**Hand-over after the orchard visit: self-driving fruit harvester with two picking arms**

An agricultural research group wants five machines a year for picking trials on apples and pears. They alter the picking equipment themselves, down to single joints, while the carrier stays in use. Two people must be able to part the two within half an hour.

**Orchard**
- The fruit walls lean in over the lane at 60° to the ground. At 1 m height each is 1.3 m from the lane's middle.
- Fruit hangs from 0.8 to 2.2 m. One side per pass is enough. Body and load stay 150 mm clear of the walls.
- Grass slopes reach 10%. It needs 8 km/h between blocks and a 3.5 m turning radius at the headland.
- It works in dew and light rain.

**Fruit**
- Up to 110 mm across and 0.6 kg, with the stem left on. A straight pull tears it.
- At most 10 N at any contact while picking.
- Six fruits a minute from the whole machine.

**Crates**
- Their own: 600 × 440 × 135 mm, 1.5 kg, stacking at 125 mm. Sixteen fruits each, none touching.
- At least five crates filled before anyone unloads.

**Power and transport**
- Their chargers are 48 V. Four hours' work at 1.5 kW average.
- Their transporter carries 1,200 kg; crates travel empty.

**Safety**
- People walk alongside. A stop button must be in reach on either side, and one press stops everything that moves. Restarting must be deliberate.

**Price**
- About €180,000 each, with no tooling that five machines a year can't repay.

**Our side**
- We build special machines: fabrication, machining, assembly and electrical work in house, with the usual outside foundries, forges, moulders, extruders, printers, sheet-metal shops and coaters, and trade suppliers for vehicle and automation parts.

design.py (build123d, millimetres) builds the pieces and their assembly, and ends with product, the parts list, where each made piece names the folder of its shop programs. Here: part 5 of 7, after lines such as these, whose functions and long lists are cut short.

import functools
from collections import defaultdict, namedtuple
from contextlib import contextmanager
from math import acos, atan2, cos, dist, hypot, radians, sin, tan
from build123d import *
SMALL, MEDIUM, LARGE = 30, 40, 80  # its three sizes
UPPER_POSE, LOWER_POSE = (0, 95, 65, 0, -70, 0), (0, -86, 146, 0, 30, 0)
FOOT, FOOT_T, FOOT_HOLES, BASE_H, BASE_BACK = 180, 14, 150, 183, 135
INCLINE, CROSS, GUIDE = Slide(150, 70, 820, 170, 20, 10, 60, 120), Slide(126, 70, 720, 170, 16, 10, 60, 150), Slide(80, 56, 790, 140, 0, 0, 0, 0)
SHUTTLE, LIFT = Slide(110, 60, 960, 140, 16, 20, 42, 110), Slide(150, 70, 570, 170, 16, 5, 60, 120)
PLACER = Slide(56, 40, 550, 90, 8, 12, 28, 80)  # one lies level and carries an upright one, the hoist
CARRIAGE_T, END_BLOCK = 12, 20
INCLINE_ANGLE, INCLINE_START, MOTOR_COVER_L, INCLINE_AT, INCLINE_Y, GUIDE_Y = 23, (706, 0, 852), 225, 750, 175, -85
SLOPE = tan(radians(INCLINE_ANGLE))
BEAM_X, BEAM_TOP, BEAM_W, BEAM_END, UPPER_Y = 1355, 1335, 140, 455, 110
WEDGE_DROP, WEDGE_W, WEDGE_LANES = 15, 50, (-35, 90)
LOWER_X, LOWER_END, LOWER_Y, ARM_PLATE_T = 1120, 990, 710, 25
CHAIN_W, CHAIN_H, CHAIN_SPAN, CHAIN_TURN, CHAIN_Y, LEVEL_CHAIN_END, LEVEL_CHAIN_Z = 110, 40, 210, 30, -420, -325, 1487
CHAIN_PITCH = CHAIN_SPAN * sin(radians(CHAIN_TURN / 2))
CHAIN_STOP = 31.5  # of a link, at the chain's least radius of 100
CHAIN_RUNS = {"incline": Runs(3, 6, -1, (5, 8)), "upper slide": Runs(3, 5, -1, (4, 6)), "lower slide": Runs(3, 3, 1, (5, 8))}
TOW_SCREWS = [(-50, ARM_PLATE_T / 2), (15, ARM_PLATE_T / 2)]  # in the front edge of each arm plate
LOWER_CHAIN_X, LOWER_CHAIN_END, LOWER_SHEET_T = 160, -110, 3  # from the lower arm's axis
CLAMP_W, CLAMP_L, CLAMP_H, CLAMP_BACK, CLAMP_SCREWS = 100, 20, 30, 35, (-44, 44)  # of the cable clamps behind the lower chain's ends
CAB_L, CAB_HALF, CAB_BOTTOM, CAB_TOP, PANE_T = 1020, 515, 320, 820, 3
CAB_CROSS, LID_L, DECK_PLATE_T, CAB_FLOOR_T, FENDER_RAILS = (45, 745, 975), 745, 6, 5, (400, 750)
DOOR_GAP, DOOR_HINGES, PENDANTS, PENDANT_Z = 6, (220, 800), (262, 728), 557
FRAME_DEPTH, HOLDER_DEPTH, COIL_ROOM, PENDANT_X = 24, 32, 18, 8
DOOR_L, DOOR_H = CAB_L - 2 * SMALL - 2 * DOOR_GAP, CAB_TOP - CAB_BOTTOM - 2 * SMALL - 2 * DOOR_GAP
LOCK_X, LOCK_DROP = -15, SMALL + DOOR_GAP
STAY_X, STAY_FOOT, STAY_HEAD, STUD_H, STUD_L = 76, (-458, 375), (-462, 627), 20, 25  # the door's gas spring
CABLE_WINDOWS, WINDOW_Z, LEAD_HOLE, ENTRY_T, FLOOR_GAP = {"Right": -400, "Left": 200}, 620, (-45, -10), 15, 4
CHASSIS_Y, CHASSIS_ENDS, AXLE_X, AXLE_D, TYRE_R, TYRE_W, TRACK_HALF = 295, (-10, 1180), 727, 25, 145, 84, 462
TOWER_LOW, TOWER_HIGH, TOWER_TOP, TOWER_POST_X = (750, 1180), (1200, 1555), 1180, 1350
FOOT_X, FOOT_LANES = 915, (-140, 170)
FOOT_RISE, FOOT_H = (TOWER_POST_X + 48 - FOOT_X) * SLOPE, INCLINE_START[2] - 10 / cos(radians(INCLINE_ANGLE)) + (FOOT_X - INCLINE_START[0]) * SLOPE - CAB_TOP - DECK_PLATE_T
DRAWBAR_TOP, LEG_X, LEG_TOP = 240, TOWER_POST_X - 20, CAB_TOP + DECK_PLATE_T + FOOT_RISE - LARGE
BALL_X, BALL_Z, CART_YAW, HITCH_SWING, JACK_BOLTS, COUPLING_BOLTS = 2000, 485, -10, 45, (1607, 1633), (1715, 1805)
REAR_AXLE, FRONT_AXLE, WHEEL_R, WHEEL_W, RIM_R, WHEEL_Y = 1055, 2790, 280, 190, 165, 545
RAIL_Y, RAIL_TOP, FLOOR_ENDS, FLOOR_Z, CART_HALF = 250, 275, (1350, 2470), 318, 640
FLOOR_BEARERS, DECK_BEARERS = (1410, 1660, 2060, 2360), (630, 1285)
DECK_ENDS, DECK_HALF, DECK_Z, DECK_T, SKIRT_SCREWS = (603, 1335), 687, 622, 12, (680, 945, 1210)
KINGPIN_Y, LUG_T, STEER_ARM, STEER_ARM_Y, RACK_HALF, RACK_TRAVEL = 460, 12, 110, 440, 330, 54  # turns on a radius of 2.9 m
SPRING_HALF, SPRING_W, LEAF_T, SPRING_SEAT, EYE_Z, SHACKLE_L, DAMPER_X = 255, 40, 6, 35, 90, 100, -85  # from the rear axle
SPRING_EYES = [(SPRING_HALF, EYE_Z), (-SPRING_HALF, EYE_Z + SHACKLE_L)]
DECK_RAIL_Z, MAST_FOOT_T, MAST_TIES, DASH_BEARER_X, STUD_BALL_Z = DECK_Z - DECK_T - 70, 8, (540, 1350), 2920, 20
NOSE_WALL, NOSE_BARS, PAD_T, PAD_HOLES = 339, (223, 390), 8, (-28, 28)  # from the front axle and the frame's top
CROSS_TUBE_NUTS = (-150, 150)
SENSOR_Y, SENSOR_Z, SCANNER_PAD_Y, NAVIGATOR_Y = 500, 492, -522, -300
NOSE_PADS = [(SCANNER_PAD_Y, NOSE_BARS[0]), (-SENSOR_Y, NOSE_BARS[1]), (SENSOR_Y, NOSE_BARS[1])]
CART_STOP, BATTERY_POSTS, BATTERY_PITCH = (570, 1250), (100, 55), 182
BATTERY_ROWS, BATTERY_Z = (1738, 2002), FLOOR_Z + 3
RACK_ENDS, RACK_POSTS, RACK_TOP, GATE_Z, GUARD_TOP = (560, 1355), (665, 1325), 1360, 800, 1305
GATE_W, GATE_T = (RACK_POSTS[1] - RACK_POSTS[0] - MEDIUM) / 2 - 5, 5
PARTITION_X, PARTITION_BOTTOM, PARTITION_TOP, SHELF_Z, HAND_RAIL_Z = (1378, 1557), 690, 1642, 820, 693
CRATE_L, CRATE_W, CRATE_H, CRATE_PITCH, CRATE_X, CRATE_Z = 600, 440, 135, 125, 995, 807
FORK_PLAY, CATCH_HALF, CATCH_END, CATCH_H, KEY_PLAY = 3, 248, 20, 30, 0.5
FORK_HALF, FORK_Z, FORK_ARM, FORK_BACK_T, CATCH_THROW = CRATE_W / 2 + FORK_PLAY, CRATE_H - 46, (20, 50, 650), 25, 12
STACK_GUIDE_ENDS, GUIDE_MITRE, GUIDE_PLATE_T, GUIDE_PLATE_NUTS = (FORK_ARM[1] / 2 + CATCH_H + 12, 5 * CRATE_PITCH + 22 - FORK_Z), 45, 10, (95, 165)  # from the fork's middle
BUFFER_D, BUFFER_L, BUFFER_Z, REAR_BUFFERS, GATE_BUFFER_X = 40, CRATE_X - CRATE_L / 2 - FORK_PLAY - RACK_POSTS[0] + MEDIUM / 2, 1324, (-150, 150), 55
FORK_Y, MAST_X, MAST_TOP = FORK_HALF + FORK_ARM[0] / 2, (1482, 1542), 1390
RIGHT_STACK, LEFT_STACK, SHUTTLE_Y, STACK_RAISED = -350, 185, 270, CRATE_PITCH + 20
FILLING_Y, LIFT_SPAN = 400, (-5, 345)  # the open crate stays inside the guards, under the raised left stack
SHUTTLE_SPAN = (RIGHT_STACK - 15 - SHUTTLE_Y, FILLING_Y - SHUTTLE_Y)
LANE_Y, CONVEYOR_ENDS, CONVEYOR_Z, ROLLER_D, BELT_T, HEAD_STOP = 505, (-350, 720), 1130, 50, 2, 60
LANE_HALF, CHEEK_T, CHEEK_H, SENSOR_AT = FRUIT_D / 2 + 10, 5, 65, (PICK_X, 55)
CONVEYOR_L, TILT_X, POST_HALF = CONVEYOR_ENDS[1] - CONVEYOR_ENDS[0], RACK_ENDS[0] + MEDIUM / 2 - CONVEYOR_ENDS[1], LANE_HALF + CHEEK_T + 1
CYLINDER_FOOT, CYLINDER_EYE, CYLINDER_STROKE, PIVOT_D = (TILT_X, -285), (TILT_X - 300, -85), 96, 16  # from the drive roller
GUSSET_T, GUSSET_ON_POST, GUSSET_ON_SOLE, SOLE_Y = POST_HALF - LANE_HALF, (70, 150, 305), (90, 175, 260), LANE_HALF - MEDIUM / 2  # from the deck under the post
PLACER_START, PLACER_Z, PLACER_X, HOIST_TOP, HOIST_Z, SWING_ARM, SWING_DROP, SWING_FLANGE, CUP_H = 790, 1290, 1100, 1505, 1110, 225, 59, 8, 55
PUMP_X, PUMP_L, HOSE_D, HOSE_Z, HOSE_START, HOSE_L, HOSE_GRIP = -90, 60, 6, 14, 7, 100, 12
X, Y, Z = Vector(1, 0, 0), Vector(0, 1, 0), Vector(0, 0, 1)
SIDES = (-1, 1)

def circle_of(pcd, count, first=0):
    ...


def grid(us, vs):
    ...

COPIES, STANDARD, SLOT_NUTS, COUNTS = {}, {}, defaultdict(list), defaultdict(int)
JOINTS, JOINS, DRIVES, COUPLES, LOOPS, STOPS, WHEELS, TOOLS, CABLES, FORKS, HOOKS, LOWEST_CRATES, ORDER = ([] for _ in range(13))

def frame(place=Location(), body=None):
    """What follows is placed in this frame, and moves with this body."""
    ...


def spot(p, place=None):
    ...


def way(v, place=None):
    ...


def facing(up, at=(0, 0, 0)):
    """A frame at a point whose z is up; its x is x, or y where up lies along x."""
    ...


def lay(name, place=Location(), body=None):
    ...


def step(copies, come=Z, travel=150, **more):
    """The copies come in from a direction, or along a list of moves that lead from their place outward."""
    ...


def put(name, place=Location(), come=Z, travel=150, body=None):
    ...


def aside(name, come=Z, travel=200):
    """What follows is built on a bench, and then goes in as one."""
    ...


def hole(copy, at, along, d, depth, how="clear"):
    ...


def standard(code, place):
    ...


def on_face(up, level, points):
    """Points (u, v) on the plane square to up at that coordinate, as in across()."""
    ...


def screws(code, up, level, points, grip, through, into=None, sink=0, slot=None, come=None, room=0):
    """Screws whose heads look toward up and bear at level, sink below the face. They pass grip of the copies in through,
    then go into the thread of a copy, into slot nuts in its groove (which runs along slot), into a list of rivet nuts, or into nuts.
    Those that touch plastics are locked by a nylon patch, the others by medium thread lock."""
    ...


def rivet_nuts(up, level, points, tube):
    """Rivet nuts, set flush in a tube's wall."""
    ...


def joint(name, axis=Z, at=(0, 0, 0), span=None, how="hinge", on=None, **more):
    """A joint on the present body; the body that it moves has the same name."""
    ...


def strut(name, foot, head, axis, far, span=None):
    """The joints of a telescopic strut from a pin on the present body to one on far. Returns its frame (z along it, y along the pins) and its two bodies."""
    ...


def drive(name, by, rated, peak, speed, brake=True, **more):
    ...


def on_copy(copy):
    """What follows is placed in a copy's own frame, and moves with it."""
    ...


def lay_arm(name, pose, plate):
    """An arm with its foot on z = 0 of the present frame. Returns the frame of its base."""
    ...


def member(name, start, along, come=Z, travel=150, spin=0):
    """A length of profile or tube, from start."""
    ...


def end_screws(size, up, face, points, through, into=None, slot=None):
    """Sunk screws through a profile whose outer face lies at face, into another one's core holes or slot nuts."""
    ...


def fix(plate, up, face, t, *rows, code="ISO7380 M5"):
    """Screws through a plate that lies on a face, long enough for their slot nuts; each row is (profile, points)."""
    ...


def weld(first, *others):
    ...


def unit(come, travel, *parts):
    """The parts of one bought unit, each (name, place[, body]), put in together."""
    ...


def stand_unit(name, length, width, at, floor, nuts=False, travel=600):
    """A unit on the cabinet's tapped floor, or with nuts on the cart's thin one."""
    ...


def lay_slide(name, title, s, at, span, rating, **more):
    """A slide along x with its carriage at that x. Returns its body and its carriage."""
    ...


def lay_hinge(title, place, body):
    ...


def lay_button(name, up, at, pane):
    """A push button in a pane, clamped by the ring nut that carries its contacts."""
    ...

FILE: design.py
def lay_door(sill, eave, floor):
    mid, face, rail_z = (CAB_TOP + CAB_BOTTOM) / 2, -CAB_HALF, DOOR_H / 2 - SMALL / 2
    seam, catch = CAB_TOP - SMALL - DOOR_GAP / 2, []
    JOINS.append([put("Door seal", Pos(CAB_L / 2, face + 1, mid), -Y, 20), sill, "glue"])
    door = joint("cabinet door", -X, (CAB_L / 2, face - 6, seam), (0, 90), holds_by=catch, after={"door lock": 90})
    with frame(Pos(CAB_L / 2, face, mid), door), aside("door", -Y):
        stiles = [member("Door stile", (side * (DOOR_L - SMALL) / 2, SMALL / 2, SMALL - DOOR_H / 2), Z) for side in SIDES]
        rails = [member("Door rail", (-DOOR_L / 2, SMALL / 2, side * rail_z), X, Z * side, spin=90 + 90 * side) for side in SIDES]
        for up, rail in zip(SIDES, rails):
            for side, stile in zip(SIDES, stiles):
                end_screws(SMALL, Z * up, up * DOOR_H / 2, [(side * (DOOR_L - SMALL) / 2, SMALL / 2)], rail, stile)
        for x in (x - CAB_L / 2 for x in PENDANTS):
            holder = put("Pendant frame", Pos(x, -FRAME_DEPTH, 0), -Y)
            fix(holder, -Y, 0, 2, *((rail, grid((x - 138, x + 138), [side * rail_z])) for side, rail in zip(SIDES, rails)))
            with frame(Pos(x, -FRAME_DEPTH - HOLDER_DEPTH, 0)):
                put("Round grommet", facing(Y, (LEAD_HOLE[0], HOLDER_DEPTH, LEAD_HOLE[1])), -Y, 20)
                with aside("pendant holder", -Y):
                    box = put("Pendant holder")
                    put("Round grommet", facing(Y, (LEAD_HOLE[0], 0, LEAD_HOLE[1])), -Y, 20)
                    HOOKS.append(put("Pendant hook", Pos(PENDANT_X, -COIL_ROOM, PENDANT_Z - mid), -Y))
                    screws("ISO7380 M4x8", -Y, -1.5, grid([PENDANT_X], (-100, 88)), 3.5, [HOOKS[-1], box])
                screws("M4x40", -Y, 0, grid((-139, 139), (-111, 111)), HOLDER_DEPTH + 2, [box, holder])
        pane = put("Door pane", Pos(0, SMALL, 0), Y)
        fix(pane, Y, SMALL, PANE_T, *((rail, grid((-400, 400), [side * rail_z])) for side, rail in zip(SIDES, rails)))
        step([lay("Round grommet", facing(Y, (x - CAB_L / 2 + LEAD_HOLE[0], SMALL, LEAD_HOLE[1]))) for x in PENDANTS], Y, 20)
    with frame(Pos(CAB_L / 2 + LOCK_X, face, mid - rail_z), door):
        axis = (0, -5, -LOCK_DROP)
        lock, bolt = lay("Door lock"), lay("Lock bolt", Pos(0, 0, -LOCK_DROP), joint("door lock", Y, axis, (0, 90)))
        step([lock, bolt], -Y, 30, turn={"at": spot(axis), "axis": way(Y), "angle": 90})
        screws("M5x16", -Y, -8, grid((-28, 28), [0]), 8, [lock], rails[0], 2, X)
    catch += [bolt, sill]
    STOPS.append({"joint": door, "at": 0, "between": [lock, sill]})
    for x in DOOR_HINGES:
        fixed, flap = lay_hinge("Door", facing(-Y, (x, face, seam)), door)
        fix(fixed, -Y, face, 4, (eave, grid((x - 20, x + 20), [seam + 18])))
        with frame(body=door):
            fix(flap, -Y, face, 4, (rails[1], grid((x - 20, x + 20), [seam - 18])))
    STOPS.append({"joint": door, "at": 90, "between": [rails[1], fixed]})
    place, tube, plunger = strut("door stay", (STAY_X, *STAY_FOOT), (STAY_X, *STAY_HEAD), X, door)
    foot, head = unit([Z * 10, Y * 15, X * 60, Z * 500], 0, ("Gas spring tube", place, tube), ("Gas spring rod", place, plunger),
                      ("Stay bracket", Pos(STAY_X + STUD_L, STAY_FOOT[0], STAY_FOOT[1] - STUD_H) * Rot(0, 0, 180)),
                      ("Stay bracket", facing(Y, (STAY_X - STUD_L, STAY_HEAD[0] - STUD_H, STAY_HEAD[1])), door))[2:]
    screws("ISO7380 M5x10", Z, STAY_FOOT[1] - STUD_H + 3, grid([STAY_X + STUD_L], (STAY_FOOT[0] - 14, STAY_FOOT[0] + 14)), 3, [foot], floor)
    with frame(body=door):
        screws("ISO7380 M5x12", Y, STAY_HEAD[0] - STUD_H + 3, grid([STAY_X - STUD_L], (STAY_HEAD[1] - 14, STAY_HEAD[1] + 14)), 3 + PANE_T, [head, pane], stiles[0], slot=Z)
    for hook in HOOKS:
        with on_copy(hook):
            case = unit([Z * 8.5, -Y * 100], 0, ("Pendant",), ("Pendant keys", Pos(0, -64, 0)), ("Pendant screen", Pos(0, -64, 0)),
                        ("Stop button", facing(-Y, (116, -64, 68))))[0]
            JOINS.append([case, hook, "rests"])


def lay_tower(deck, tops, feet, seat):
    """Two side frames that reach forward from the cabinet to the leg on the drawbar, and the upper feet of the inclined plate."""
    base, outer, inner = CAB_TOP + DECK_PLATE_T, CHASSIS_Y + LARGE / 2, CHASSIS_Y - LARGE / 2
    sill_z, head_z, tie_z = base + LARGE / 2, TOWER_TOP - LARGE / 2, base + FOOT_RISE - LARGE / 2
    strut_at = Pos(1120, 0, 944) * Rot(0, 55, 0)
    on_strut = lambda points: [(p.X, p.Z) for p in (spot((u, 0, s), strut_at) for u, s in points)]
    with aside("tower"):
        tie, sills = member("Cross member", (TOWER_POST_X, -inner, tie_z), Y), []
        for side in SIDES:
            y, out = side * CHASSIS_Y, Y * side
            post = member("Tower post", (TOWER_POST_X, y, TOWER_TOP - LARGE - 220), Z, out, spin=90 + 90 * side)
            end_screws(LARGE, out, side * outer, [(TOWER_POST_X - 20, tie_z - 20 * side), (TOWER_POST_X + 20, tie_z + 20 * side)], post, tie)
            head, strut = member("Tower head", (TOWER_HIGH[0], y, head_z), X), put("Tower strut", Pos(0, y, 0) * strut_at, out)
            gusset = put("Upper gusset", Pos(TOWER_POST_X, side * (outer + 3) - 3, head_z), out)
            fix(gusset, out, side * outer, 6, (head, grid((1225, 1380, 1530), (head_z - 20, head_z + 20))), (post, grid((TOWER_POST_X - 20, TOWER_POST_X + 20), (910, 1070))), (strut, on_strut([(-20, 180), (20, 160)])), code="M8")
            sills.append(member("Tower sill", (TOWER_LOW[0], y, sill_z), X, out))
            gusset = put("Lower gusset", Pos(1130, side * (outer + 3) - 3, sill_z), out)
            fix(gusset, out, side * outer, 6, (sills[-1], grid((930, 1150), (sill_z - 20, sill_z + 20))), (strut, on_strut([(20, 15), (-20, 75)])), code="M8")
            for rail, x, z in ((head, TOWER_HIGH[0], head_z), (sills[-1], TOWER_LOW[0], sill_z)):
                JOINS.append([put("End cap", facing(-X, (x, y, z)), -X, 15), rail, "press"])
    fix(seat, -Z, LEG_TOP, 8, (tie, grid([LEG_X], (-54, 54))), code="M8")
    for side, sill in zip(SIDES, sills):
        screws("M8x75", Z, base + 65, grid([775], (side * CHASSIS_Y - 20, side * CHASSIS_Y + 20)), 65, [sill], deck, 15)
        screws("M8x80", Z, base + 65.5, grid([CAB_CROSS[2]], (side * CHASSIS_Y - 20, side * CHASSIS_Y + 20)), 65.5 + DECK_PLATE_T, [sill, deck], tops[2], 14.5, Y)
    for y in FOOT_LANES:
        feet.append(put("Incline foot", Pos(FOOT_X + FOOT_RISE / SLOPE, y, base + FOOT_RISE)))
        fix(feet[-1], Z, base + FOOT_RISE, 5, (tie, grid([TOWER_POST_X + 20], (y - 40, y + 40))), code="M8")
    return feet


def lay_arm_station(name, pose, carriage):
    """Arm plate, cameras and arm on a cross slide's carriage, whose top is z = 0."""
    with frame(Pos(0, 0, ARM_PLATE_T)):
        plate = put("Arm plate", travel=40)
        screws("M8x20", Z, -14, grid((-55, 55), (-40, 40)), ARM_PLATE_T - 14, [plate], carriage, 14)
        base = lay_arm(name, pose, plate)
        for turn in (0, 180):  # one camera looks up and one down
            with frame(Pos(0, 0, -ARM_PLATE_T / 2) * Rot(turn, 0, 0) * Pos(0, FOOT / 2, 0)):
                with aside("camera", X, 200):
                    bracket = put("Camera bracket", Pos(95, 0, 0))
                    with frame(Pos(170, -12.5, -44.5) * Rot(0, 45, 0)):
                        screws("ISO7380 M3x8", Y, 17.5, grid((-22.5, 22.5), [0]), 5, [bracket], put("Camera", Pos(0, 0, -12.5), -Y))
                screws("ISO7380 M5x12", Y, 5, grid((48, 100), [0]), 5, [bracket], plate)
    return plate, base


def lay_lower_station(chassis, fender):
    outer, top, start = CHASSIS_Y + LARGE / 2, CAB_BOTTOM + 2 * LARGE, LOWER_END - CROSS.length
    bolster = member("Slide bolster", (LOWER_X, -outer, top - 1.5 * LARGE), Y)
    for side, rail in zip(SIDES, chassis):
        end_screws(LARGE, Z, top - LARGE, [(LOWER_X + k * 20, side * CHASSIS_Y + k * 20) for k in SIDES], bolster, rail, X)
    with aside("lower slide"):
        beam = member("Lower slide beam", (LOWER_X, -outer, top - LARGE / 2), Y)
        with frame(Pos(LOWER_X, start, top) * Rot(0, 0, 90)):
            body, carriage = lay_slide("lower slide", "Cross", CROSS, LOWER_Y - start, (-235, 170), (340, 1000, 400), after={"lower J2": -LOWER_POSE[1]})  # the arm stands up before it runs in toward the tower
            screws("M8x75", -Z, -65, grid((120, 660), (-20, 20)), 65, [beam], body, 15)
    end_screws(LARGE, Z, top, grid((LOWER_X - 20, LOWER_X + 20), (-230, 90)), beam, bolster, Y)
    tied = (LOWER_END - SMALL / 2, top - 20)
    spacer = member("Fender spacer", (CAB_L, *tied), X, Y)
    end_screws(SMALL, -X, CAB_L - SMALL, [tied], fender, spacer)
    end_screws(LARGE, X, LOWER_X + LARGE / 2, [tied], beam, spacer)
    with frame(Pos(LOWER_X, LOWER_Y, top + CROSS.h + CARRIAGE_T) * Rot(0, 0, 90), "lower slide"):
        return beam, *lay_arm_station("lower", LOWER_POSE, carriage)


def chain_bends(slide, travel=0):
    """The angle at each pin of a slide's chain: the half turn rolls along by half of the travel."""
    (fixed, moving, toward, _), bent = CHAIN_RUNS[slide], 180 // CHAIN_TURN
    start = fixed + toward * travel / 2 / CHAIN_PITCH
    return [CHAIN_TURN * max(min(k + 0.5, start + bent) - max(k - 0.5, start), 0) for k in range(1, fixed + bent + moving)]


def lay_chain(slide, place, come, *ends):
    """An energy chain from its fixed end link at place. Each end is (plate, the side of the link that it lies on, thickness)."""
    links, bends = [put("Chain end link", place, come, 200)], chain_bends(slide)
    for k, bend in enumerate(bends, 1):
        place, before = place * Pos(CHAIN_PITCH, 0, 0) * Rot(0, -bend, 0), COPIES[links[-1]].body
        with frame(place):
            if k < len(bends):
                links.append(lay("Chain link", body=joint(f"{slide} chain {k}", -Y, span=(-bend, CHAIN_STOP - bend), on=before, limp=True)))
            else:
                links.append(lay("Chain end link", body=slide))
                LOOPS.append({"between": [before, slide], "at": spot((0, 0, 0)), "axis": way(Y)})
        step(links[-1:], in_place="opened")  # the cheeks spring over the pins
    for link, (plate, up, t) in zip((links[0], links[-1]), ends):
        with on_copy(link):
            screws("ISO7380 M4x12", up, up.Z * (CHAIN_H / 2 + t), grid([CHAIN_PITCH / 2], (-30, 30)), t, [plate], link)
    return links


def lay_lower_chain(beam, plate):
    """In front of the lower slide, from a tray under the beam to a bracket on the arm plate. Returns its links and the cable clamps at its ends."""
    under = CAB_BOTTOM + LARGE
    with frame(Pos(LOWER_X, LOWER_Y + LOWER_CHAIN_END, under)):
        tray = put("Lower chain tray", come=-Z, travel=30)
        fix(tray, -Z, 0, LOWER_SHEET_T, (beam, grid([20], (-35, 110, 255))))
    with frame(Pos(LOWER_X, LOWER_Y, under + LARGE + CROSS.h + CARRIAGE_T), "lower slide"):
        bracket = put("Lower chain bracket", Pos(FOOT / 2, 0, 0), X, 30)
        screws("ISO7380 M5x12", X, FOOT / 2 + LOWER_SHEET_T, TOW_SCREWS, LOWER_SHEET_T, [bracket], plate)
    fixed_end = Plane((LOWER_X + LOWER_CHAIN_X, LOWER_Y + LOWER_CHAIN_END, under + CHAIN_H / 2), Y, Z).location
    links, clamps = lay_chain("lower slide", fixed_end, [Z * 50, X * 200], (tray, -Z, LOWER_SHEET_T), (bracket, Z, LOWER_SHEET_T)), []
    for holder, rise in ((bracket, CHAIN_SPAN), (tray, 0)):
        with frame(fixed_end * Pos(-CLAMP_BACK, 0, rise - CHAIN_H / 2), COPIES[holder].body):
            clamps.append(put("Cable clamp", come=-X, travel=50))
            screws("M4x40", Z, CLAMP_H, grid([0], CLAMP_SCREWS), CLAMP_H + LOWER_SHEET_T, [clamps[-1], holder])
    return links, clamps


def lay_upper_station(feet):
    slope = Pos(INCLINE_START) * Rot(0, -INCLINE_ANGLE, 0)
    at, top, start = INCLINE_AT - MOTOR_COVER_L, INCLINE.h + CARRIAGE_T, BEAM_END - CROSS.length
    foot_s = 275
    with frame(slope):
        with aside("incline"):
            plate = put("Incline plate", Pos(200, 0, -10))
            with frame(Pos(MOTOR_COVER_L, INCLINE_Y, 0)):
                body, carriage = lay_slide("incline", "Incline", INCLINE, at, (-410, 190), (680, 2000, 400))
                screws("M8x20", -Z, -10, grid((130, 700), (-45, 45)), 10, [plate], body)
                cover = put("Incline motor cover")
                for side in SIDES:
                    screws("ISO7380 M5x10", Y * side, side * (INCLINE.w / 2 + 3), [(10, 50)], 3, [cover], body)
            with frame(Pos(MOTOR_COVER_L + 20, GUIDE_Y, 0)):
                guide, runner = unit(Z, 100, ("Guide slide",), ("Guide carriage", Pos(at - 20, 0, 0), "incline"))
                screws("M8x20", -Z, -10, grid((110, 400, 680), [0]), 10, [plate], guide)
        for foot, (s, y) in zip(feet[:2] + feet[3:], grid((foot_s, foot_s + FOOT_RISE / sin(radians(INCLINE_ANGLE))), FOOT_LANES)):
            screws("M8x14", -Z, -15, grid([s], (y - 40, y + 40)), 5, [foot], plate)
        with frame(Pos(0, CHAIN_Y, -10)):
            tray = put("Chain tray", Pos(-15, 0, 0))
            screws("ISO4017 M6x20", Z, 3, grid([foot_s], (-62, 62)), 8, [tray, feet[2]])
    with frame(body="incline"):
        with aside("wedge"):
            saddle = put("Carriage plate", slope * Pos(INCLINE_AT, 0, top))
            wedges = {y: put("Wedge", Pos(BEAM_X, y - WEDGE_W / 2, BEAM_TOP - WEDGE_DROP)) for y in WEDGE_LANES}
            with on_copy(saddle):
                for y, wedge in wedges.items():
                    screws("M8x30", -Z, 0, grid((-45, 35), [y]), 10, [saddle], wedge)
        with frame(slope * Pos(INCLINE_AT, 0, top)):
            screws("M8x20", Z, 10, grid((-60, 60), (INCLINE_Y - 45, INCLINE_Y + 45)), 10, [saddle], carriage)
            screws("M8x20", Z, 10, grid((-50, 50), [GUIDE_Y]), 10, [saddle], runner)
        with frame(Pos(BEAM_X, 0, BEAM_TOP)):
            with aside("cross beam"):
                beam = put("Cross beam")
                with frame(Pos(0, start, 0) * Rot(0, 0, 90)):
                    body, carriage = lay_slide("upper slide", "Cross", CROSS, UPPER_Y - start, (-265, 235), (340, 1000, 400))
                    screws("M8x14", -Z, -5, grid((120, 660), (-20, 20)), 5, [beam], body)
            for y, wedge in wedges.items():  # so far apart, the six screws hold 700 N m by friction
                for side, levels in zip(SIDES, ((-32, -75), (-32,))):
                    screws("M8x20", X * side, side * BEAM_W / 2, grid([y], levels), 5, [beam], wedge)
            post = put("Chain post", Pos(-BEAM_W / 2, -375, -48), -X, 30)
            screws("ISO7380 M5x10", -X, -BEAM_W / 2 - 5, grid((-350, -295), [-30]), 5, [post], beam)
        back, lift = BEAM_X - BEAM_W / 2 - 5, CHAIN_SPAN - 7
        arm = put("Chain arm", Pos(back, CHAIN_Y, INCLINE_START[2] + (lift - 3) / cos(radians(INCLINE_ANGLE)) + (back - INCLINE_START[0]) * SLOPE), -X, 30)
        screws("ISO7380 M5x10", -X, back - 3, grid((CHAIN_Y - 30, CHAIN_Y + 30), [BEAM_TOP + 4]), 3, [arm], post)
    with frame(Pos(BEAM_X, UPPER_Y, BEAM_TOP + CROSS.h + CARRIAGE_T), "upper slide"):
        with frame(Rot(0, 0, 90)):
            plate, base = lay_arm_station("upper", UPPER_POSE, carriage)
        tow = put("Chain tow plate", Pos(FOOT / 2, -30, 0), X, 30)
        screws("ISO7380 M5x12", X, FOOT / 2 + 5, TOW_SCREWS, 5, [tow], plate)
    inclined = lay_chain("incline", slope * Pos(470, CHAIN_Y, CHAIN_H / 2 - 7) * Rot(0, 0, 180), way(Z, slope), (tray, -Z, 3), (arm, Z, 3))
    with frame(body="incline"):
        level = lay_chain("upper slide", Plane((back - CHAIN_H / 2, LEVEL_CHAIN_END, LEVEL_CHAIN_Z), -Y, X).location, Z, (post, Z, 5), (tow, Z, 5))
    return base, (level, inclined)

# ======================================================================== Layout of the cart
def lay_cart_frame():
    """The weldment. Returns the members that other pieces are screwed to."""
    under_deck = DECK_Z - DECK_T
    with aside("cart frame"):
        rails = [member("Frame rail", (1330, side * RAIL_Y, RAIL_TOP - 30), X) for side in SIDES]
        floors = [weld(member("Floor bearer", (x, 35 - CART_HALF, RAIL_TOP + 20), Y), *rails) for x in FLOOR_BEARERS]
        beam = weld(member("Front axle beam", (FRONT_AXLE, 52 - KINGPIN_Y, RAIL_TOP + 25), Y), *rails)
        highs, hangers, masts, noses = [], [], [], []
        for side, rail in zip(SIDES, rails):
            for z, up in ((RAIL_TOP - LUG_T, -Z), (RAIL_TOP + 50, Z)):
                lug = weld(put("Kingpin lug", Pos(FRONT_AXLE, side * KINGPIN_Y, z) * Rot(0, 0, 90 - 90 * side), up), beam)
                hole(lug, (FRONT_AXLE, side * KINGPIN_Y, z), Z, 16, LUG_T + 1, "ream")
            upright = weld(member("Frame upright", (1358, side * RAIL_Y, RAIL_TOP), Z), rail)
            foot = weld(put("Mast foot", Pos(sum(MAST_X) / 2, side * RAIL_Y, RAIL_TOP)), rail)
            masts.append(weld(member("Lift mast", (sum(MAST_X) / 2, side * RAIL_Y, RAIL_TOP + MAST_FOOT_T), Z), foot))
            highs.append(weld(member("Deck rail", (610, side * RAIL_Y, DECK_RAIL_Z), X, spin=90 + 90 * side), upright, masts[-1]))  # it props the mast against the stack's moment
            hangers.append([[weld(put("Spring hanger", Pos(REAR_AXLE + x, side * RAIL_Y + out * (SPRING_W / 2 + 2.5) - 2.5, WHEEL_R + z) * Rot(0, turn, 0), Y * out, 20), tube) for out in SIDES]
                            for (x, z), turn, tube in zip(SPRING_EYES, (0, -90), (upright, highs[-1]))])
            noses.append(weld(member("Frame tie", (FRONT_AXLE + NOSE_WALL - 70, side * RAIL_Y, RAIL_TOP), Z, spin=90), rail))
        for z in MAST_TIES:
            weld(member("Frame tie", (sum(MAST_X) / 2, 40 - RAIL_Y, z), Y, X), *masts)
        bars = {z: weld(member("Nose bar", (FRONT_AXLE + NOSE_WALL - 20, -560, RAIL_TOP + z), Y, X), *noses) for z in NOSE_BARS}
        seats = [weld(put("Sensor pad", Pos(FRONT_AXLE + NOSE_WALL, y, RAIL_TOP + z), X), bars[z]) for y, z in NOSE_PADS]
        front = weld(member("Frame cross tube", (DASH_BEARER_X, 20 - RAIL_Y, RAIL_TOP - 30), Y, spin=-90), *rails), bars, seats
        tail = weld(member("Frame cross tube", (690, 20 - RAIL_Y, DECK_RAIL_Z), Y), *highs)
        post = weld(member("Hitch post", (690, 0, BALL_Z - 60), Z, -Z), tail)
        bar = weld(member("Tow bar", (-42, 0, BALL_Z - 85), X, -Z), post)
        decks = [weld(member("Deck bearer", (x, 7 - DECK_HALF, under_deck - 20), Y), *highs) for x in DECK_BEARERS]
    put("Tow bar sleeve", Pos(0, 0, BALL_Z - 105.9), -X, 80)
    return rails, floors, decks, zip(hangers, highs), masts, front, tail, bar


def lay_wheel(hub):
    """A wheel on a hub's flange, in a frame whose z points outward from the wheel's middle."""
    tyre, rim = unit(Z, 250, ("Cart tyre",), ("Cart rim",))
    screws("ISO4017 M12x20", Z, 35, circle_of(101.6, 4), 5, [rim], hub)
    return tyre

def lay_running_gear(rails, mounts):
    with frame(Pos(REAR_AXLE, 0, WHEEL_R)):
        rear = joint("rear wheels", Y)
        springs, clamp_z = [], SPRING_SEAT + 3 * LEAF_T
        with aside("rear axle", -Z, 300):
            case, shaft = unit(-Z, 300, ("Transaxle",), ("Rear axle shaft", facing(Y), rear))
            for y in (-RAIL_Y, RAIL_Y):
                springs.append(put("Leaf spring", Pos(0, y, 0)))
                screws("ISO4017 M10x50", Z, clamp_z + 10, grid((-48, 48), (y - 27, y + 27)), 3 * LEAF_T + 10, [put("Axle pad", Pos(0, y, clamp_z))], case)
        drive(rear, [case, shaft], 590, 1400, 570)  # 2100 N at the tyres take the laden train up 10% on grass
        WHEELS.append(tyres := [rear])
        for side, spring, (hangers, rail) in zip(SIDES, springs, mounts):
            face = RAIL_Y + SPRING_W / 2
            for eye, pair in zip(SPRING_EYES, hangers):
                screws("ISO4017 M10x80", Y * side, side * (face + 5), [eye], SPRING_W + 10, [*pair, spring])
            damper = put("Damper", Pos(DAMPER_X, side * (face + 15), 0), Y * side, 40)
            screws("ISO4017 M10x50", Y * side, side * (face + 30), [(DAMPER_X, 0)], 30, [damper], case)
            screws("ISO4017 M10x80", Y * side, side * (face + 30), [(DAMPER_X, DECK_RAIL_Z - WHEEL_R)], 70, [damper, rail])
            with frame(facing(Y * side, (0, side * WHEEL_Y, 0)), rear):
                tyres.append(lay_wheel(shaft))
    with frame(Pos(FRONT_AXLE - STEER_ARM, 0, RAIL_TOP)):
        steering = joint("steering", Y, (0, 0, 25), (-RACK_TRAVEL, RACK_TRAVEL), "slide")
        feet = [grid((-38, 38), [side * RAIL_Y]) for side in SIDES]
        nuts = [rivet_nuts(Z, 0, points, rail) for points, rail in zip(feet, rails)]
        gear, rack = unit(Z, 150, ("Steering gear",), ("Steering rack", Pos(0, 0, 13), steering))
        drive(steering, [gear, rack], 1500, 4000, 80, False)
        screws("ISO4017 M6x20", Z, 8, sum(feet, []), 8, [gear], nuts)
    for side, name in zip(SIDES, ("right", "left")):
        with frame(Pos(FRONT_AXLE, side * KINGPIN_Y, WHEEL_R)):
            swivel = joint(name + " knuckle", Z, (0, 0, 20))
            wheel = joint(name + " front wheel", Y, (0, side * 80, 0), on=swivel)
            stub, hub = unit(Y * side, 100, (name.capitalize() + " knuckle", Location(), swivel), ("Front hub", facing(Y * side), wheel))
            put("Kingpin", Pos(0, 0, 45 + LUG_T), travel=100)
            step([standard("ISO7040 M12", facing(-Z, (0, 0, -5 - LUG_T)))], -Z, 30)
            inner, outer = (Vector(-STEER_ARM, side * (y - KINGPIN_Y), 32) for y in (RACK_HALF, STEER_ARM_Y))
            link = joint(name + " tie rod", Z, inner + Z * STUD_BALL_Z, on=steering)
            unit(Z, 40, ("Tie rod", Pos(inner + Z * STUD_BALL_Z) * Rot(0, 0, 90 - 90 * side), link), ("Tie rod pin", Pos(inner), steering), ("Tie rod pin", Pos(outer), swivel))
            for p, into in ((inner, rack), (outer, stub)):
                hole(into, p, -Z, 10, 17, "tap")
            LOOPS.append({"between": [link, swivel], "type": "ball", "at": spot(outer + Z * STUD_BALL_Z), "axis": way(Z)})
            with frame(facing(Y * side, (0, side * (WHEEL_Y - KINGPIN_Y), 0)), wheel):
                WHEELS.append([wheel, lay_wheel(hub)])


def lay_lift(name, stack, z, mast, y, span, **more):
    """An upright slide on its mast, with the fork that carries a stack by its lowest crate, whose foot is at z."""
    bottom, fork_z = CRATE_Z + FORK_Z - LIFT.carriage / 2 - END_BLOCK - 5, z + FORK_Z
    with frame(Plane((MAST_X[0], y, bottom), Z, -X).location):
        body, carriage = lay_slide(name, "Lift", LIFT, fork_z - bottom, span, (1400, 4200, 100), **more)
        screws("M8x14", -Z, -4, grid((60, 500), (-20, 20)), 4, [mast], body, MAST_X[1] - MAST_X[0] - 4)
    with frame(Pos(MAST_X[0] - LIFT.h - CARRIAGE_T - FORK_BACK_T, stack, fork_z), name) as at_fork:
        with aside("fork", -X, 60):
            back, arms = member("Fork back", (FORK_BACK_T / 2, -FORK_Y - FORK_ARM[0] / 2, 0), Y), []
            for side in SIDES:
                arms.append(member("Fork arm", (-FORK_ARM[2], side * FORK_Y, 0), X, -X))
                screws("ISO4017 M10x50", X, FORK_BACK_T, grid([side * FORK_Y], (-15, 15)), FORK_BACK_T, [back], arms[-1])
        screws("M8x35", -X, 0, grid((y - stack - 45, y - stack + 45), (-55, 55)), FORK_BACK_T, [back], carriage)
    FORKS.append(at_fork)
    return arms


def equip_fork(name, y, z, arms):
    """The catches, and the guides that rise with the fork and steady its stack up to the fifth crate. Returns the moves that draw the catch bolts back."""
    (w, h, _), bolts, front = FORK_ARM, {}, CRATE_L / 2 + FORK_PLAY
    with frame(Pos(CRATE_X, y, z + FORK_Z), name):
        tie = member("Fork tie", (front + w / 2, -FORK_HALF, 0), Y)
        guided = {tie: Pos(front, 0, 0) * Rot(0, 0, -90)}
        for side, arm in zip(SIDES, arms):
            screws("M8x30", Y * side, side * (FORK_HALF + w - 9), grid([front + w / 2], (-15, 15)), w - 9, [arm], tie, 9)
            flank = Pos(0, side * FORK_HALF, 0) * Rot(0, 0, 90 - 90 * side)
            with frame(flank * Pos(0, 0, h / 2)):
                throw = joint(f"{name} {'left' if side > 0 else 'right'} catch", Y, (0, 4, 12), (0, CATCH_THROW), "slide")
                case, bolt = unit(Z, 900, ("Crate catch",), ("Catch bolt", Location(), throw))
                bolts[bolt] = way(Y * CATCH_THROW)
                drive(throw, [case, bolt], 15, 30, 100, False)
                screws("M5x30", Z, CATCH_H - 10, [(end * (CATCH_HALF + CATCH_END / 2), w / 2) for end in SIDES], CATCH_H - 10, [case], arm, 10)
            if (y, side) != (RIGHT_STACK, -1):  # there the gates' buffers steady the stack
                guided[arm] = flank
        for bar, place in guided.items():
            with frame(place):
                with aside("stack guide", Z, 700):
                    post, points = member("Stack guide", (0, w / 2, STACK_GUIDE_ENDS[0]), Z), grid([0], GUIDE_PLATE_NUTS)
                    nuts = rivet_nuts(Y, w, points, post)
                    plate = put("Stack guide plate", Pos(0, w, 0), Y)
                    screws("ISO4017 M6x20", Y, w + GUIDE_PLATE_T, points, GUIDE_PLATE_T, [plate], nuts)
                screws("ISO4017 M6x20", Y, w + GUIDE_PLATE_T, grid((-26, 0, 26), [10]), GUIDE_PLATE_T, [plate], bar)
    return bolts


def lay_stack(name, y, z, count, bolts, way_in):
    """A stack of crates, whose lowest hangs by its rim on the two catches of a fork."""
    with frame(Pos(CRATE_X, y, z), name):
        drawn_back = {COPIES[bolt].body: CATCH_THROW for bolt in bolts}
        with frame(body=joint(name + " stack", span=(0, CRATE_H), how="slide", loose=True, after=drawn_back)):  # it lies on the catches, between the guides
            crate = lay_crate(Location(), [], way_in, bolts)
            LOWEST_CRATES.append(crate)
            for k in range(1, count):
                crate = lay_crate(Pos(0, 0, k * CRATE_PITCH), [crate], way_in)


def lay_partition(floor):
    """The frames of partition and shelf, standing on the floor plate."""
    y, face, (rear, front) = CART_HALF - PANE_T - SMALL / 2, CART_HALF - PANE_T, PARTITION_X
    top, shelf_z, shelf_x = PARTITION_TOP - SMALL / 2, SHELF_Z - SMALL / 2, 2170
    crosses = {(x, z): member("Partition rail", (x, SMALL - face, z), Y, X, 100) for x, z in [(rear, top), (front, top), (front, top - 256)]}
    posts = {}
    for side in SIDES:
        for x in PARTITION_X:
            posts[x, side] = member("Partition post", (x, side * y, FLOOR_Z), Z, Y * side, spin=90 + 90 * side)
        for (x, z), cross in crosses.items():
            end_screws(SMALL, Y * side, side * face, [(x, z)], posts[x, side], cross)
    bearers, shelves = {x: member("Partition rail", (x, SMALL - face, shelf_z), Y) for x in (1640, shelf_x)}, []
    for side in SIDES:
        hand = member("Hand rail", (front + SMALL / 2, side * y, HAND_RAIL_Z), X, Y * side)
        rail = member("Shelf rail", (front + SMALL / 2, side * y, shelf_z), X, Y * side, spin=90 + 90 * side)
        for z, end in ((HAND_RAIL_Z, hand), (shelf_z, rail)):
            screws("ISO7380 M8x45", -X, front - SMALL / 2, [(side * y, z)], SMALL, [posts[front, side]], end)
        JOINS.append([put("Rail bumper", facing(X, (front + SMALL / 2 + 680, side * y, HAND_RAIL_Z)), X, 80), hand, "glue"])
        member("Rail spacer", (2140, side * y, HAND_RAIL_Z + SMALL / 2), Z, Y * side)
        screws("M8x120", -Z, HAND_RAIL_Z - SMALL / 2, [(2140, side * y)], shelf_z - HAND_RAIL_Z, [hand], rail, slot=X)
        shelves.append(rail)
        for x, bearer in bearers.items():
            end_screws(SMALL, Y * side, side * face, [(x, shelf_z)], rail, bearer)
        posts[shelf_x, side] = member("Shelf leg", (shelf_x, side * 380, FLOOR_Z), Z, X)
        end_screws(SMALL, Z, SHELF_Z, [(shelf_x, side * 380)], bearers[shelf_x], posts[shelf_x, side])
    step([floor], -Z)
    for (x, side), post in posts.items():
        screws("M8x20", -Z, FLOOR_Z - 3, [(x, side * (380 if x == shelf_x else y))], 3, [floor], post)
    return crosses, posts, shelves


def fill_partition(crosses, posts, masts):
    """The masts steady the frame; the lifts and their controller go in, and the panes close it."""
    y, face, (rear, front), top = CART_HALF - PANE_T - SMALL / 2, CART_HALF - PANE_T, PARTITION_X, PARTITION_TOP - SMALL / 2
    for side, mast in zip(SIDES, masts):
        screws("M4x25", X, MAST_X[1] + 20.5, [(side * RAIL_Y, top - 256)], 20.5, [crosses[front, top - 256]], mast, 9.5, room=1)
    put("Earth stud", facing(-Y, (sum(MAST_X) / 2, -RAIL_Y - 40, 520)), -Y, 20)
    hole(masts[0], (sum(MAST_X) / 2, -RAIL_Y - 40, 520), Y, 5, 8, "tap")
    right = lay_lift("right lift", RIGHT_STACK, CRATE_Z, masts[0], -RAIL_Y, LIFT_SPAN)
    left = lay_lift("left lift", LEFT_STACK, CRATE_Z + STACK_RAISED, masts[1], RAIL_Y, [end - STACK_RAISED for end in LIFT_SPAN], after={"right lift": STACK_RAISED, "shuttle": RIGHT_STACK - SHUTTLE_Y})
    case = put("Crate controller", Plane((front - SMALL / 2, -440, top - 128), Z, -X).location, -X, 40)
    fix(case, -X, front - SMALL / 2, 2, (crosses[front, top], [(-500, top)]), (crosses[front, top - 256], [(-380, top - 256)]))
    pane = put("Partition pane", Pos(rear - SMALL / 2 - PANE_T, 0, PARTITION_BOTTOM), -X, FORK_ARM[2] + 50)
    fix(pane, -X, rear - SMALL / 2, PANE_T, (crosses[rear, top], grid((-570, -190, 190, 570), [top])), *((posts[rear, side], [(side * y, 740)]) for side in SIDES))
    forks = equip_fork("left lift", LEFT_STACK, CRATE_Z + STACK_RAISED, left), equip_fork("right lift", RIGHT_STACK, CRATE_Z, right)
    with aside("partition front pane", X):
        pane = put("Partition front pane", Pos(front + SMALL / 2, 0, SHELF_Z + 10))
        for side in SIDES:
            lay_button("Panel stop", X, (front + SMALL / 2 + PANE_T, side * CART_STOP[0], CART_STOP[1]), pane)
    fix(pane, X, front + SMALL / 2, PANE_T, *((posts[front, side], grid([side * y], (900, 1560))) for side in SIDES))
    for side in SIDES:
        pane = put("Partition side pane", Pos(rear - SMALL / 2, side * (face + PANE_T / 2) - PANE_T / 2, PARTITION_BOTTOM), Y * side)
        fix(pane, Y * side, side * face, PANE_T, (posts[rear, side], grid([rear], (1165, 1590))), (posts[front, side], grid([front], (740, 1590))))
    fix(put("Partition roof", Pos(rear - SMALL / 2, 0, PARTITION_TOP)), Z, PARTITION_TOP, PANE_T, (crosses[rear, top], [(rear, -500)]), (crosses[front, top], [(front, 500)]))
    return forks


def lay_shelf(rails):
    with aside("shelf"):
        shelf = put("Shelf", Pos(1625, 0, SHELF_Z))
        screws("ISO4017 M6x20", Z, SHELF_Z + 6, grid([2132], (-520, -80)), 6, [put("Headboard", Pos(2108, -300, SHELF_Z + 3)), shelf])
    fix(shelf, Z, SHELF_Z, 3, *((rail, grid((1670, 2110), [side * (CART_HALF - PANE_T - SMALL / 2)])) for side, rail in zip(SIDES, rails)))
    return shelf


def body_screws(up, face, points, t, through, nuts=None):
    """Bolts on large washers, through a plastic moulding."""
    step([lay("Body washer", facing(up, p)) for p in on_face(up, face, points)], up, 10)
    screws("ISO4017 M6x20", up, face + 1.6, points, t + 1.6, through, nuts)


def lay_front(floor, bearer, bars, seats):
    """Dash and nose are covers: the sensors that steer and stop the cart stand on the steel frame."""
    with frame(Pos(FLOOR_ENDS[1], 0, FLOOR_Z)):
        feet = grid([DASH_BEARER_X - FLOOR_ENDS[1]], CROSS_TUBE_NUTS)
        nuts = rivet_nuts(Z, RAIL_TOP - FLOOR_Z, feet, bearer)
        with aside("dash", Z, 500):
            dash = put("Dash")
            screws("ISO7380 M5x12", Z, 592, [(200 + side * 30, NAVIGATOR_Y + side * 138) for side in SIDES], 6, [put("Navigation computer", Pos(200, NAVIGATOR_Y, 590) * Rot(0, 0, 90)), dash])
        body_screws(Z, 4, grid([-70], (-300, 60, 300)), 7, [dash, floor])
        body_screws(Z, RAIL_TOP - FLOOR_Z + 6, feet, 6, [dash], nuts)
    with frame(Pos(FRONT_AXLE, 0, RAIL_TOP)):
        feet, face = {z: grid((-400, 400), [z]) for z in NOSE_BARS}, NOSE_WALL + PAD_T
        nuts = [rivet_nuts(X, NOSE_WALL, points, bars[z]) for z, points in feet.items()]
        body_screws(X, NOSE_WALL + 6, sum(feet.values(), []), 6, [put("Nose", come=[X * 12, Z * 600])], nuts)
        bracket = put("Scanner bracket", Pos(face, -570, 170), X)
        sensors = [put("Obstacle sensor", Pos(face, side * SENSOR_Y, SENSOR_Z), X, 200) for side in SIDES]
        for carried, t, pad, (y, z) in zip([bracket, *sensors], (5, 8, 8), seats, NOSE_PADS):
            screws("ISO4017 M6x20", X, face + t, [(y + u, z + v) for u, v in grid(PAD_HOLES, PAD_HOLES)], t, [carried], pad)
        screws("ISO7380 M5x12", -Z, 170, grid((530, 600), [-590]), 5, [bracket], put("Row scanner", Pos(565, -590, 175), travel=60))


def lay_body(floors, decks, masts, front, tail):
    with aside("floor with partition", Z, 1150):
        floor = lay("Cart floor", Pos(FLOOR_ENDS[0], 0, FLOOR_Z - 3))
        crosses, posts, shelf_rails = lay_partition(floor)
    for x, bearer in zip(FLOOR_BEARERS, floors):
        screws("ISO7380 M4x8", Z, FLOOR_Z, grid([x], (-345, 345)), 3, [floor], bearer, room=1)
    forks = fill_partition(crosses, posts, masts)
    sills = [member("Sill", (1390, side * (CART_HALF - 15), FLOOR_Z - 25.5), X, -Z) for side in SIDES]
    for side, sill in zip(SIDES, sills):
        hole(sill, (PARTITION_X[1], side * (CART_HALF - PANE_T - SMALL / 2), FLOOR_Z - 3), -Z, 15, 8)  # room for the head of the post's screw
        screws("ISO7380 M4x8", Z, FLOOR_Z, grid((1850, 2350), [side * (CART_HALF - 15)]), 3, [floor], sill)
    tray = put("Battery tray", Pos(sum(BATTERY_ROWS) / 2, 0, FLOOR_Z), [Z * 200, X * 700])
    for x in BATTERY_ROWS:
        cells = [put("Battery", Pos(x, y, BATTERY_Z), [Z * 35, X * (BATTERY_ROWS[1] - x + 5), Z * 600]) for y in (-BATTERY_PITCH, 0, BATTERY_PITCH)]
        for cell, side in grid(cells, SIDES):
            plus = (x, cell, side) == (BATTERY_ROWS[1], cells[0], 1)
            with on_copy(cell):
                JOINS.append([put("Pack fuse" if plus else "Terminal boot", Pos(side * BATTERY_POSTS[0], BATTERY_POSTS[1], 250), travel=30), cell, "clamp" if plus else "press"])
        strap = put("Battery strap", Pos(x, 0, BATTERY_Z), Z, 600)
        screws("ISO4017 M6x20", Z, BATTERY_Z + 3, grid([x], (-304, 304)), 9, [strap, tray, floor])
        JOINS.extend([cell, tray, "rests"] for cell in cells)  # the strap also presses them down
    stand_unit("Inverter", 280, 180, (1950, -505, FLOOR_Z), floor, nuts=True)
    stand_unit("Leakage breaker", 100, 80, (2175, -490, FLOOR_Z), floor, nuts=True, travel=100)
    stand_unit("Traction controller", 200, 160, (1800, 480, FLOOR_Z), floor, nuts=True)
    stand_unit("Fuse box", 100, 70, (2030, 430, FLOOR_Z), floor, nuts=True)
    stand_unit("Charging socket", 60, 50, (2295, 575, FLOOR_Z), floor, nuts=True)
    cover = put("Side box cover", Pos(1405, -CART_HALF - 1.5, FLOOR_Z), -Y)
    screws("ISO7380 M4x8", -Y, -CART_HALF - 1.5, grid((1440, 1750), [FLOOR_Z - 18]), 1.5, [cover], sills[0])
    lay_front(floor, *front)
    under = DECK_Z - DECK_T
    points = grid(CROSS_TUBE_NUTS, [DECK_RAIL_Z])
    nuts = rivet_nuts(X, 720, points, tail)
    screws("ISO4017 M6x20", X, 730, points, 10, [put("Rear bumper", Pos(720, 0, under - 102), -Z, 300)], nuts, come=[X * 50])
    for side in SIDES:
        wing = put("Rear wing", Pos(DECK_BEARERS[0] - 20, side * 600, under - 40), -X)
        screws("ISO7380 M4x8", -Z, under - 44, grid([DECK_BEARERS[0]], (side * 600 - 40, side * 600 + 40)), 4, [wing], decks[0])
    skirt = put("Rear skirt", Pos(DECK_BEARERS[0] - 20 - PANE_T, 0, under), -X)
    screws("ISO7380 M4x8", -X, DECK_BEARERS[0] - 20 - PANE_T, grid((-590, -200, 200, 590), [under - 20]), PANE_T, [skirt], decks[0], room=1.5)
    return forks, lay_shelf(shelf_rails)


def pivot(name, at, half):
    """A bolt across the conveyor at (x, z). Its nut clamps the sleeve on which the joint turns."""
    put(name, facing(Y, (at[0], half, at[1])), Y, 240)
    step([standard("ISO7040 M12", facing(-Y, (at[0], -half, at[1])))], -Y, 25)


def lay_conveyor(posts, soles):
    """It reaches back over the hitch to the arms. It steps on by a pocket, counted from the tall cleat that passes its sensor, until that sees a fruit under the placer.
    For a turn its cylinder dips it by 22 degrees, so that the tower swings over it: until it has, the hitch sensor stops the cart at 8 degrees to the left."""
    with frame(Pos(CONVEYOR_ENDS[1], LANE_Y, CONVEYOR_Z)):
        tilt = joint("conveyor tilt", Y, (TILT_X, 0, 0))
        foot, eye = (Vector(x, 0, z) for x, z in (CYLINDER_FOOT, CYLINDER_EYE))
        with frame(body=tilt):
            bed = member("Conveyor bed", (75 - CONVEYOR_L, 0, 2), X)
            driven, idle = joint("conveyor", Y), joint("conveyor idler", Y, (-CONVEYOR_L, 0, 0))
            motor = unit(Z, 60, ("Roller motor", facing(Y)), ("Drive roller", facing(Y), driven))
            idler = unit(Z, 60, ("Idler spindle", facing(Y, (-CONVEYOR_L, 0, 0))), ("Idler roller", facing(Y, (-CONVEYOR_L, 0, 0)), idle))
            loop = put("Conveyor belt", come=Y)
            stop, outer = member("Head stop", (HEAD_STOP + 5, -LANE_HALF, CHEEK_H - 20), Y), LANE_HALF + CHEEK_T
            for side in SIDES:
                cheek = put("Conveyor cheek", Pos(0, side * (outer - CHEEK_T / 2) - CHEEK_T / 2, 0), Y * side)
                screws("ISO4017 M6x20", Y * side, side * outer, [(0, 0)], CHEEK_T, [cheek], motor[0])
                screws("ISO4017 M6x20", Y * side, side * outer, [(-CONVEYOR_L, 0)], CHEEK_T, [], idler[0])
                screws("ISO7380 M4x12", Y * side, side * outer, grid((120 - CONVEYOR_L, TILT_X - 70), [2]), CHEEK_T, [cheek], bed)
                screws("ISO7380 M4x12", Y * side, side * outer, grid([HEAD_STOP + 5], (CHEEK_H - 30, CHEEK_H - 10)), CHEEK_T, [cheek], stop)
            with frame(facing(Y, (SENSOR_AT[0], outer, SENSOR_AT[1]))):
                screws("M3x16", Z, 12, grid((-12, 12), [0]), 12, [put("Optical sensor")], cheek)
            drive(driven, motor, 1.5, 3, 460, False)
            COUPLES.append({"follows": idle, "drive": driven, "between": [idler[1], motor[1]], "belt": loop})
        put("Long pivot sleeve", facing(Y, (TILT_X, -POST_HALF, 0)), Y)
        for side in SIDES:
            with frame(Pos(TILT_X, 0, DECK_Z - CONVEYOR_Z)), aside("trestle", Y * side):  # its sole takes the overhang's moment to both deck bearers
                v = side * (POST_HALF + MEDIUM / 2)
                posts[LANE_Y + v] = post = member("Conveyor post", (0, v, MEDIUM), Z, spin=90 + 90 * side)
                gusset = put("Conveyor gusset", Pos(0, side * (POST_HALF - GUSSET_T / 2) - GUSSET_T / 2, 0), -Y * side)
                fix(gusset, -Y * side, side * POST_HALF, GUSSET_T, (post, grid([0], GUSSET_ON_POST)), code="M8")
                soles[LANE_Y + side * SOLE_Y] = sole = member("Rack side rail", (MEDIUM / 2, side * SOLE_Y, MEDIUM / 2), X, -Y * side)
                fix(gusset, Y * side, side * LANE_HALF, GUSSET_T, (sole, grid(GUSSET_ON_SOLE, [MEDIUM / 2])), code="M8")
            for z in (0, foot.Z):
                hole(post, (TILT_X, side * (POST_HALF + MEDIUM), z), -Y * side, 12.2, MEDIUM)
            hole(gusset, foot + Y * side * POST_HALF, -Y * side, 12.2, GUSSET_T)
        pivot("Long pivot bolt", (TILT_X, 0), POST_HALF + MEDIUM)
        place, tube, plunger = strut("conveyor cylinder", foot, eye, Y, tilt, (-CYLINDER_STROKE, 0))
        with aside("cylinder", [-Z * 40, -X * 100]):
            drive(plunger, unit(-Z, 100, ("Tilt cylinder", place, tube), ("Tilt cylinder rod", place, plunger)), 1000, 1500, 20)
            for body, at in (("cart", foot), (tilt, eye)):
                put("Short pivot sleeve", facing(Y, at - Y * LANE_HALF), Y, body=body)
                for side in SIDES:
                    put("Pivot spacer", facing(-Y * side, at + Y * side * (LANE_HALF - 0.2)), Y * side, body=body)
        pivot("Long pivot bolt", CYLINDER_FOOT, POST_HALF + MEDIUM)
        with frame(body=tilt):
            pivot("Short pivot bolt", CYLINDER_EYE, LANE_HALF + CHEEK_T)


def full_stroke(s, at):
    """The range of a slide whose carriage stands at that place."""
    spare = END_BLOCK + s.carriage / 2 + 1
    return spare - at, s.length - spare - at


def lay_placer(posts):
    """Its suction cup lifts a fruit off the conveyor's head, carries it over the crate and lowers it into its cell."""
    face, stack = CART_HALF - MEDIUM, 5 + PLACER.h + CARRIAGE_T
    with aside("placer", -Y, 100):
        plate = put("Placer plate", Pos(RACK_POSTS[0], face - 5, PLACER_Z))
        with frame(Plane((PLACER_START, face - 5, PLACER_Z), X, -Y).location):
            body, runner = lay_slide("placer", "Placer", PLACER, at := PLACER_X - PLACER_START, full_stroke(PLACER, at), (45, 135, 300))
            screws("ISO7380 M5x10", -Z, -5, grid((60, PLACER.length - 60), (-12, 12)), 5, [plate], body)
        with frame(Pos(PLACER_X, face - stack, 0), "placer"):
            with aside("hoist", -Y, 60):
                back = put("Hoist plate", Pos(0, -5, PLACER_Z))
                with frame(Plane((0, -5, HOIST_TOP), -Z, -Y).location):
                    body, carriage = lay_slide("hoist", "Placer", PLACER, at := HOIST_TOP - HOIST_Z, full_stroke(PLACER, at), (45, 135, 300), after={"shuttle": SHUTTLE_SPAN[1]})
                screws("ISO7380 M5x10", Y, 0, grid((-12, 12), (PLACER_Z - 55, PLACER_Z + 55)), 5, [back], body)
            screws("M4x14", -Y, -5, grid((-36, 36), (PLACER_Z - 12, PLACER_Z + 12)), 5, [back], runner)
            with frame(Pos(0, -stack - 20, HOIST_Z - SWING_DROP), "hoist"):
                swing = joint("placer swing", span=(-22, 202), after={"left lift": LIFT_SPAN[1] - STACK_RAISED})
                motor = unit(-Y, 60, ("Swing actuator",), ("Swing flange", Location(), swing))
                screws("M4x40", -Y, -11, [(side * 12, SWING_DROP - 8 + side * 24) for side in SIDES], 31, [motor[0]], carriage, 9)
                drive(swing, motor, 2, 5, 180, False)
                with frame(Pos(0, 0, -SWING_FLANGE), swing):
                    arm = put("Swing arm", come=-Z, travel=20)
                    screws("ISO7380 M4x12", -Z, -6, circle_of(25, 3), 6, [arm], motor[1])
                    cup = put("Suction cup", Pos(-SWING_ARM, 0, -6), -Z, 20)
                    hole(arm, (-SWING_ARM, 0, -6), Z, 8, 7, "tap")
                    elbow = put("Hose elbow", Pos(-SWING_ARM, 0, 0), travel=20)
                    hole(cup, (-SWING_ARM, 0, 0), -Z, 5, 5, "tap")
                    hose = member("Vacuum hose", (HOSE_START - SWING_ARM, 0, HOSE_Z), X, X, HOSE_GRIP + 3)
                    pump = put("Vacuum pump", Pos(PUMP_X, 0, 0), [X * (HOSE_GRIP + 8), Z * 30])
                    JOINS.extend([hose, port, "press"] for port in (elbow, pump))
                    screws("ISO7380 M4x8", Z, 2, [(PUMP_X + side * (PUMP_L / 2 + 8), side * 10) for side in SIDES], 2, [pump], arm)
                    TOOLS.append({"on": cup, "at": spot((-SWING_ARM, 0, -6 - CUP_H)), "payload_kg": 0.6})
    fix(plate, -Y, face, 5, *((post, grid([x], (PLACER_Z - 40, PLACER_Z + 40))) for x, post in posts.items()), code="M5")


def lay_gates(posts, switch):
    mid, face = (RACK_TOP + GATE_Z) / 2, -CART_HALF
    for (x, post), toward, name in zip(posts.items(), (1, -1), ("rear gate", "front gate")):
        seam, catch = x + toward * 18, []
        gate = joint(name, -Z * toward, (seam, face - 6, mid), (0, 160), holds_by=catch)  # held shut by magnets; its range is what loading needs, and ends at no stop
        with aside("gate", -Y):
            leaf = put("Gate leaf", Pos(seam + toward * 5, face + GATE_T * (toward < 0), mid) * Rot(0, 0, 90 - 90 * toward), body=gate)
            with frame(facing(Y, (seam + toward * GATE_BUFFER_X, face, BUFFER_Z)), gate):  # the buffer is set on its screw, and locked
                screws("ISO7380 M8x45", -Z, 0, [(0, 0)], GATE_T, [leaf])
                seat = RIGHT_STACK - FORK_HALF - BUFFER_L - face
                step([standard("ISO4032 M8", facing(-Z, (0, 0, seat)))], Z, 40)
                hole(put("Stack buffer", Pos(0, 0, seat), travel=30), (0, 0, seat), Z, 8, 28, "tap")
        catch += [leaf, switch]
        STOPS.append({"joint": gate, "at": 0, "between": [leaf, switch]})
        for z in (mid - 215, mid + 215):
            fixed, flap = lay_hinge("Gate", Plane((seam, face, z), Z * toward, -Y).location, gate)
            fix(fixed, -Y, face, 4, (post, [(x, z)]), code="M5")
            with frame(body=gate):
                screws("ISO7380 M5x10", -Y, face - 4, grid([seam + toward * 18], (z - 20, z + 20)), 4, [flap], leaf)
        with frame(Pos(seam + toward * (GATE_W - 15), face, mid), gate):
            screws("ISO7380 M5x12", Y, GATE_T, [(0, 0)], GATE_T, [leaf], put("Gate knob", facing(-Y), -Y))
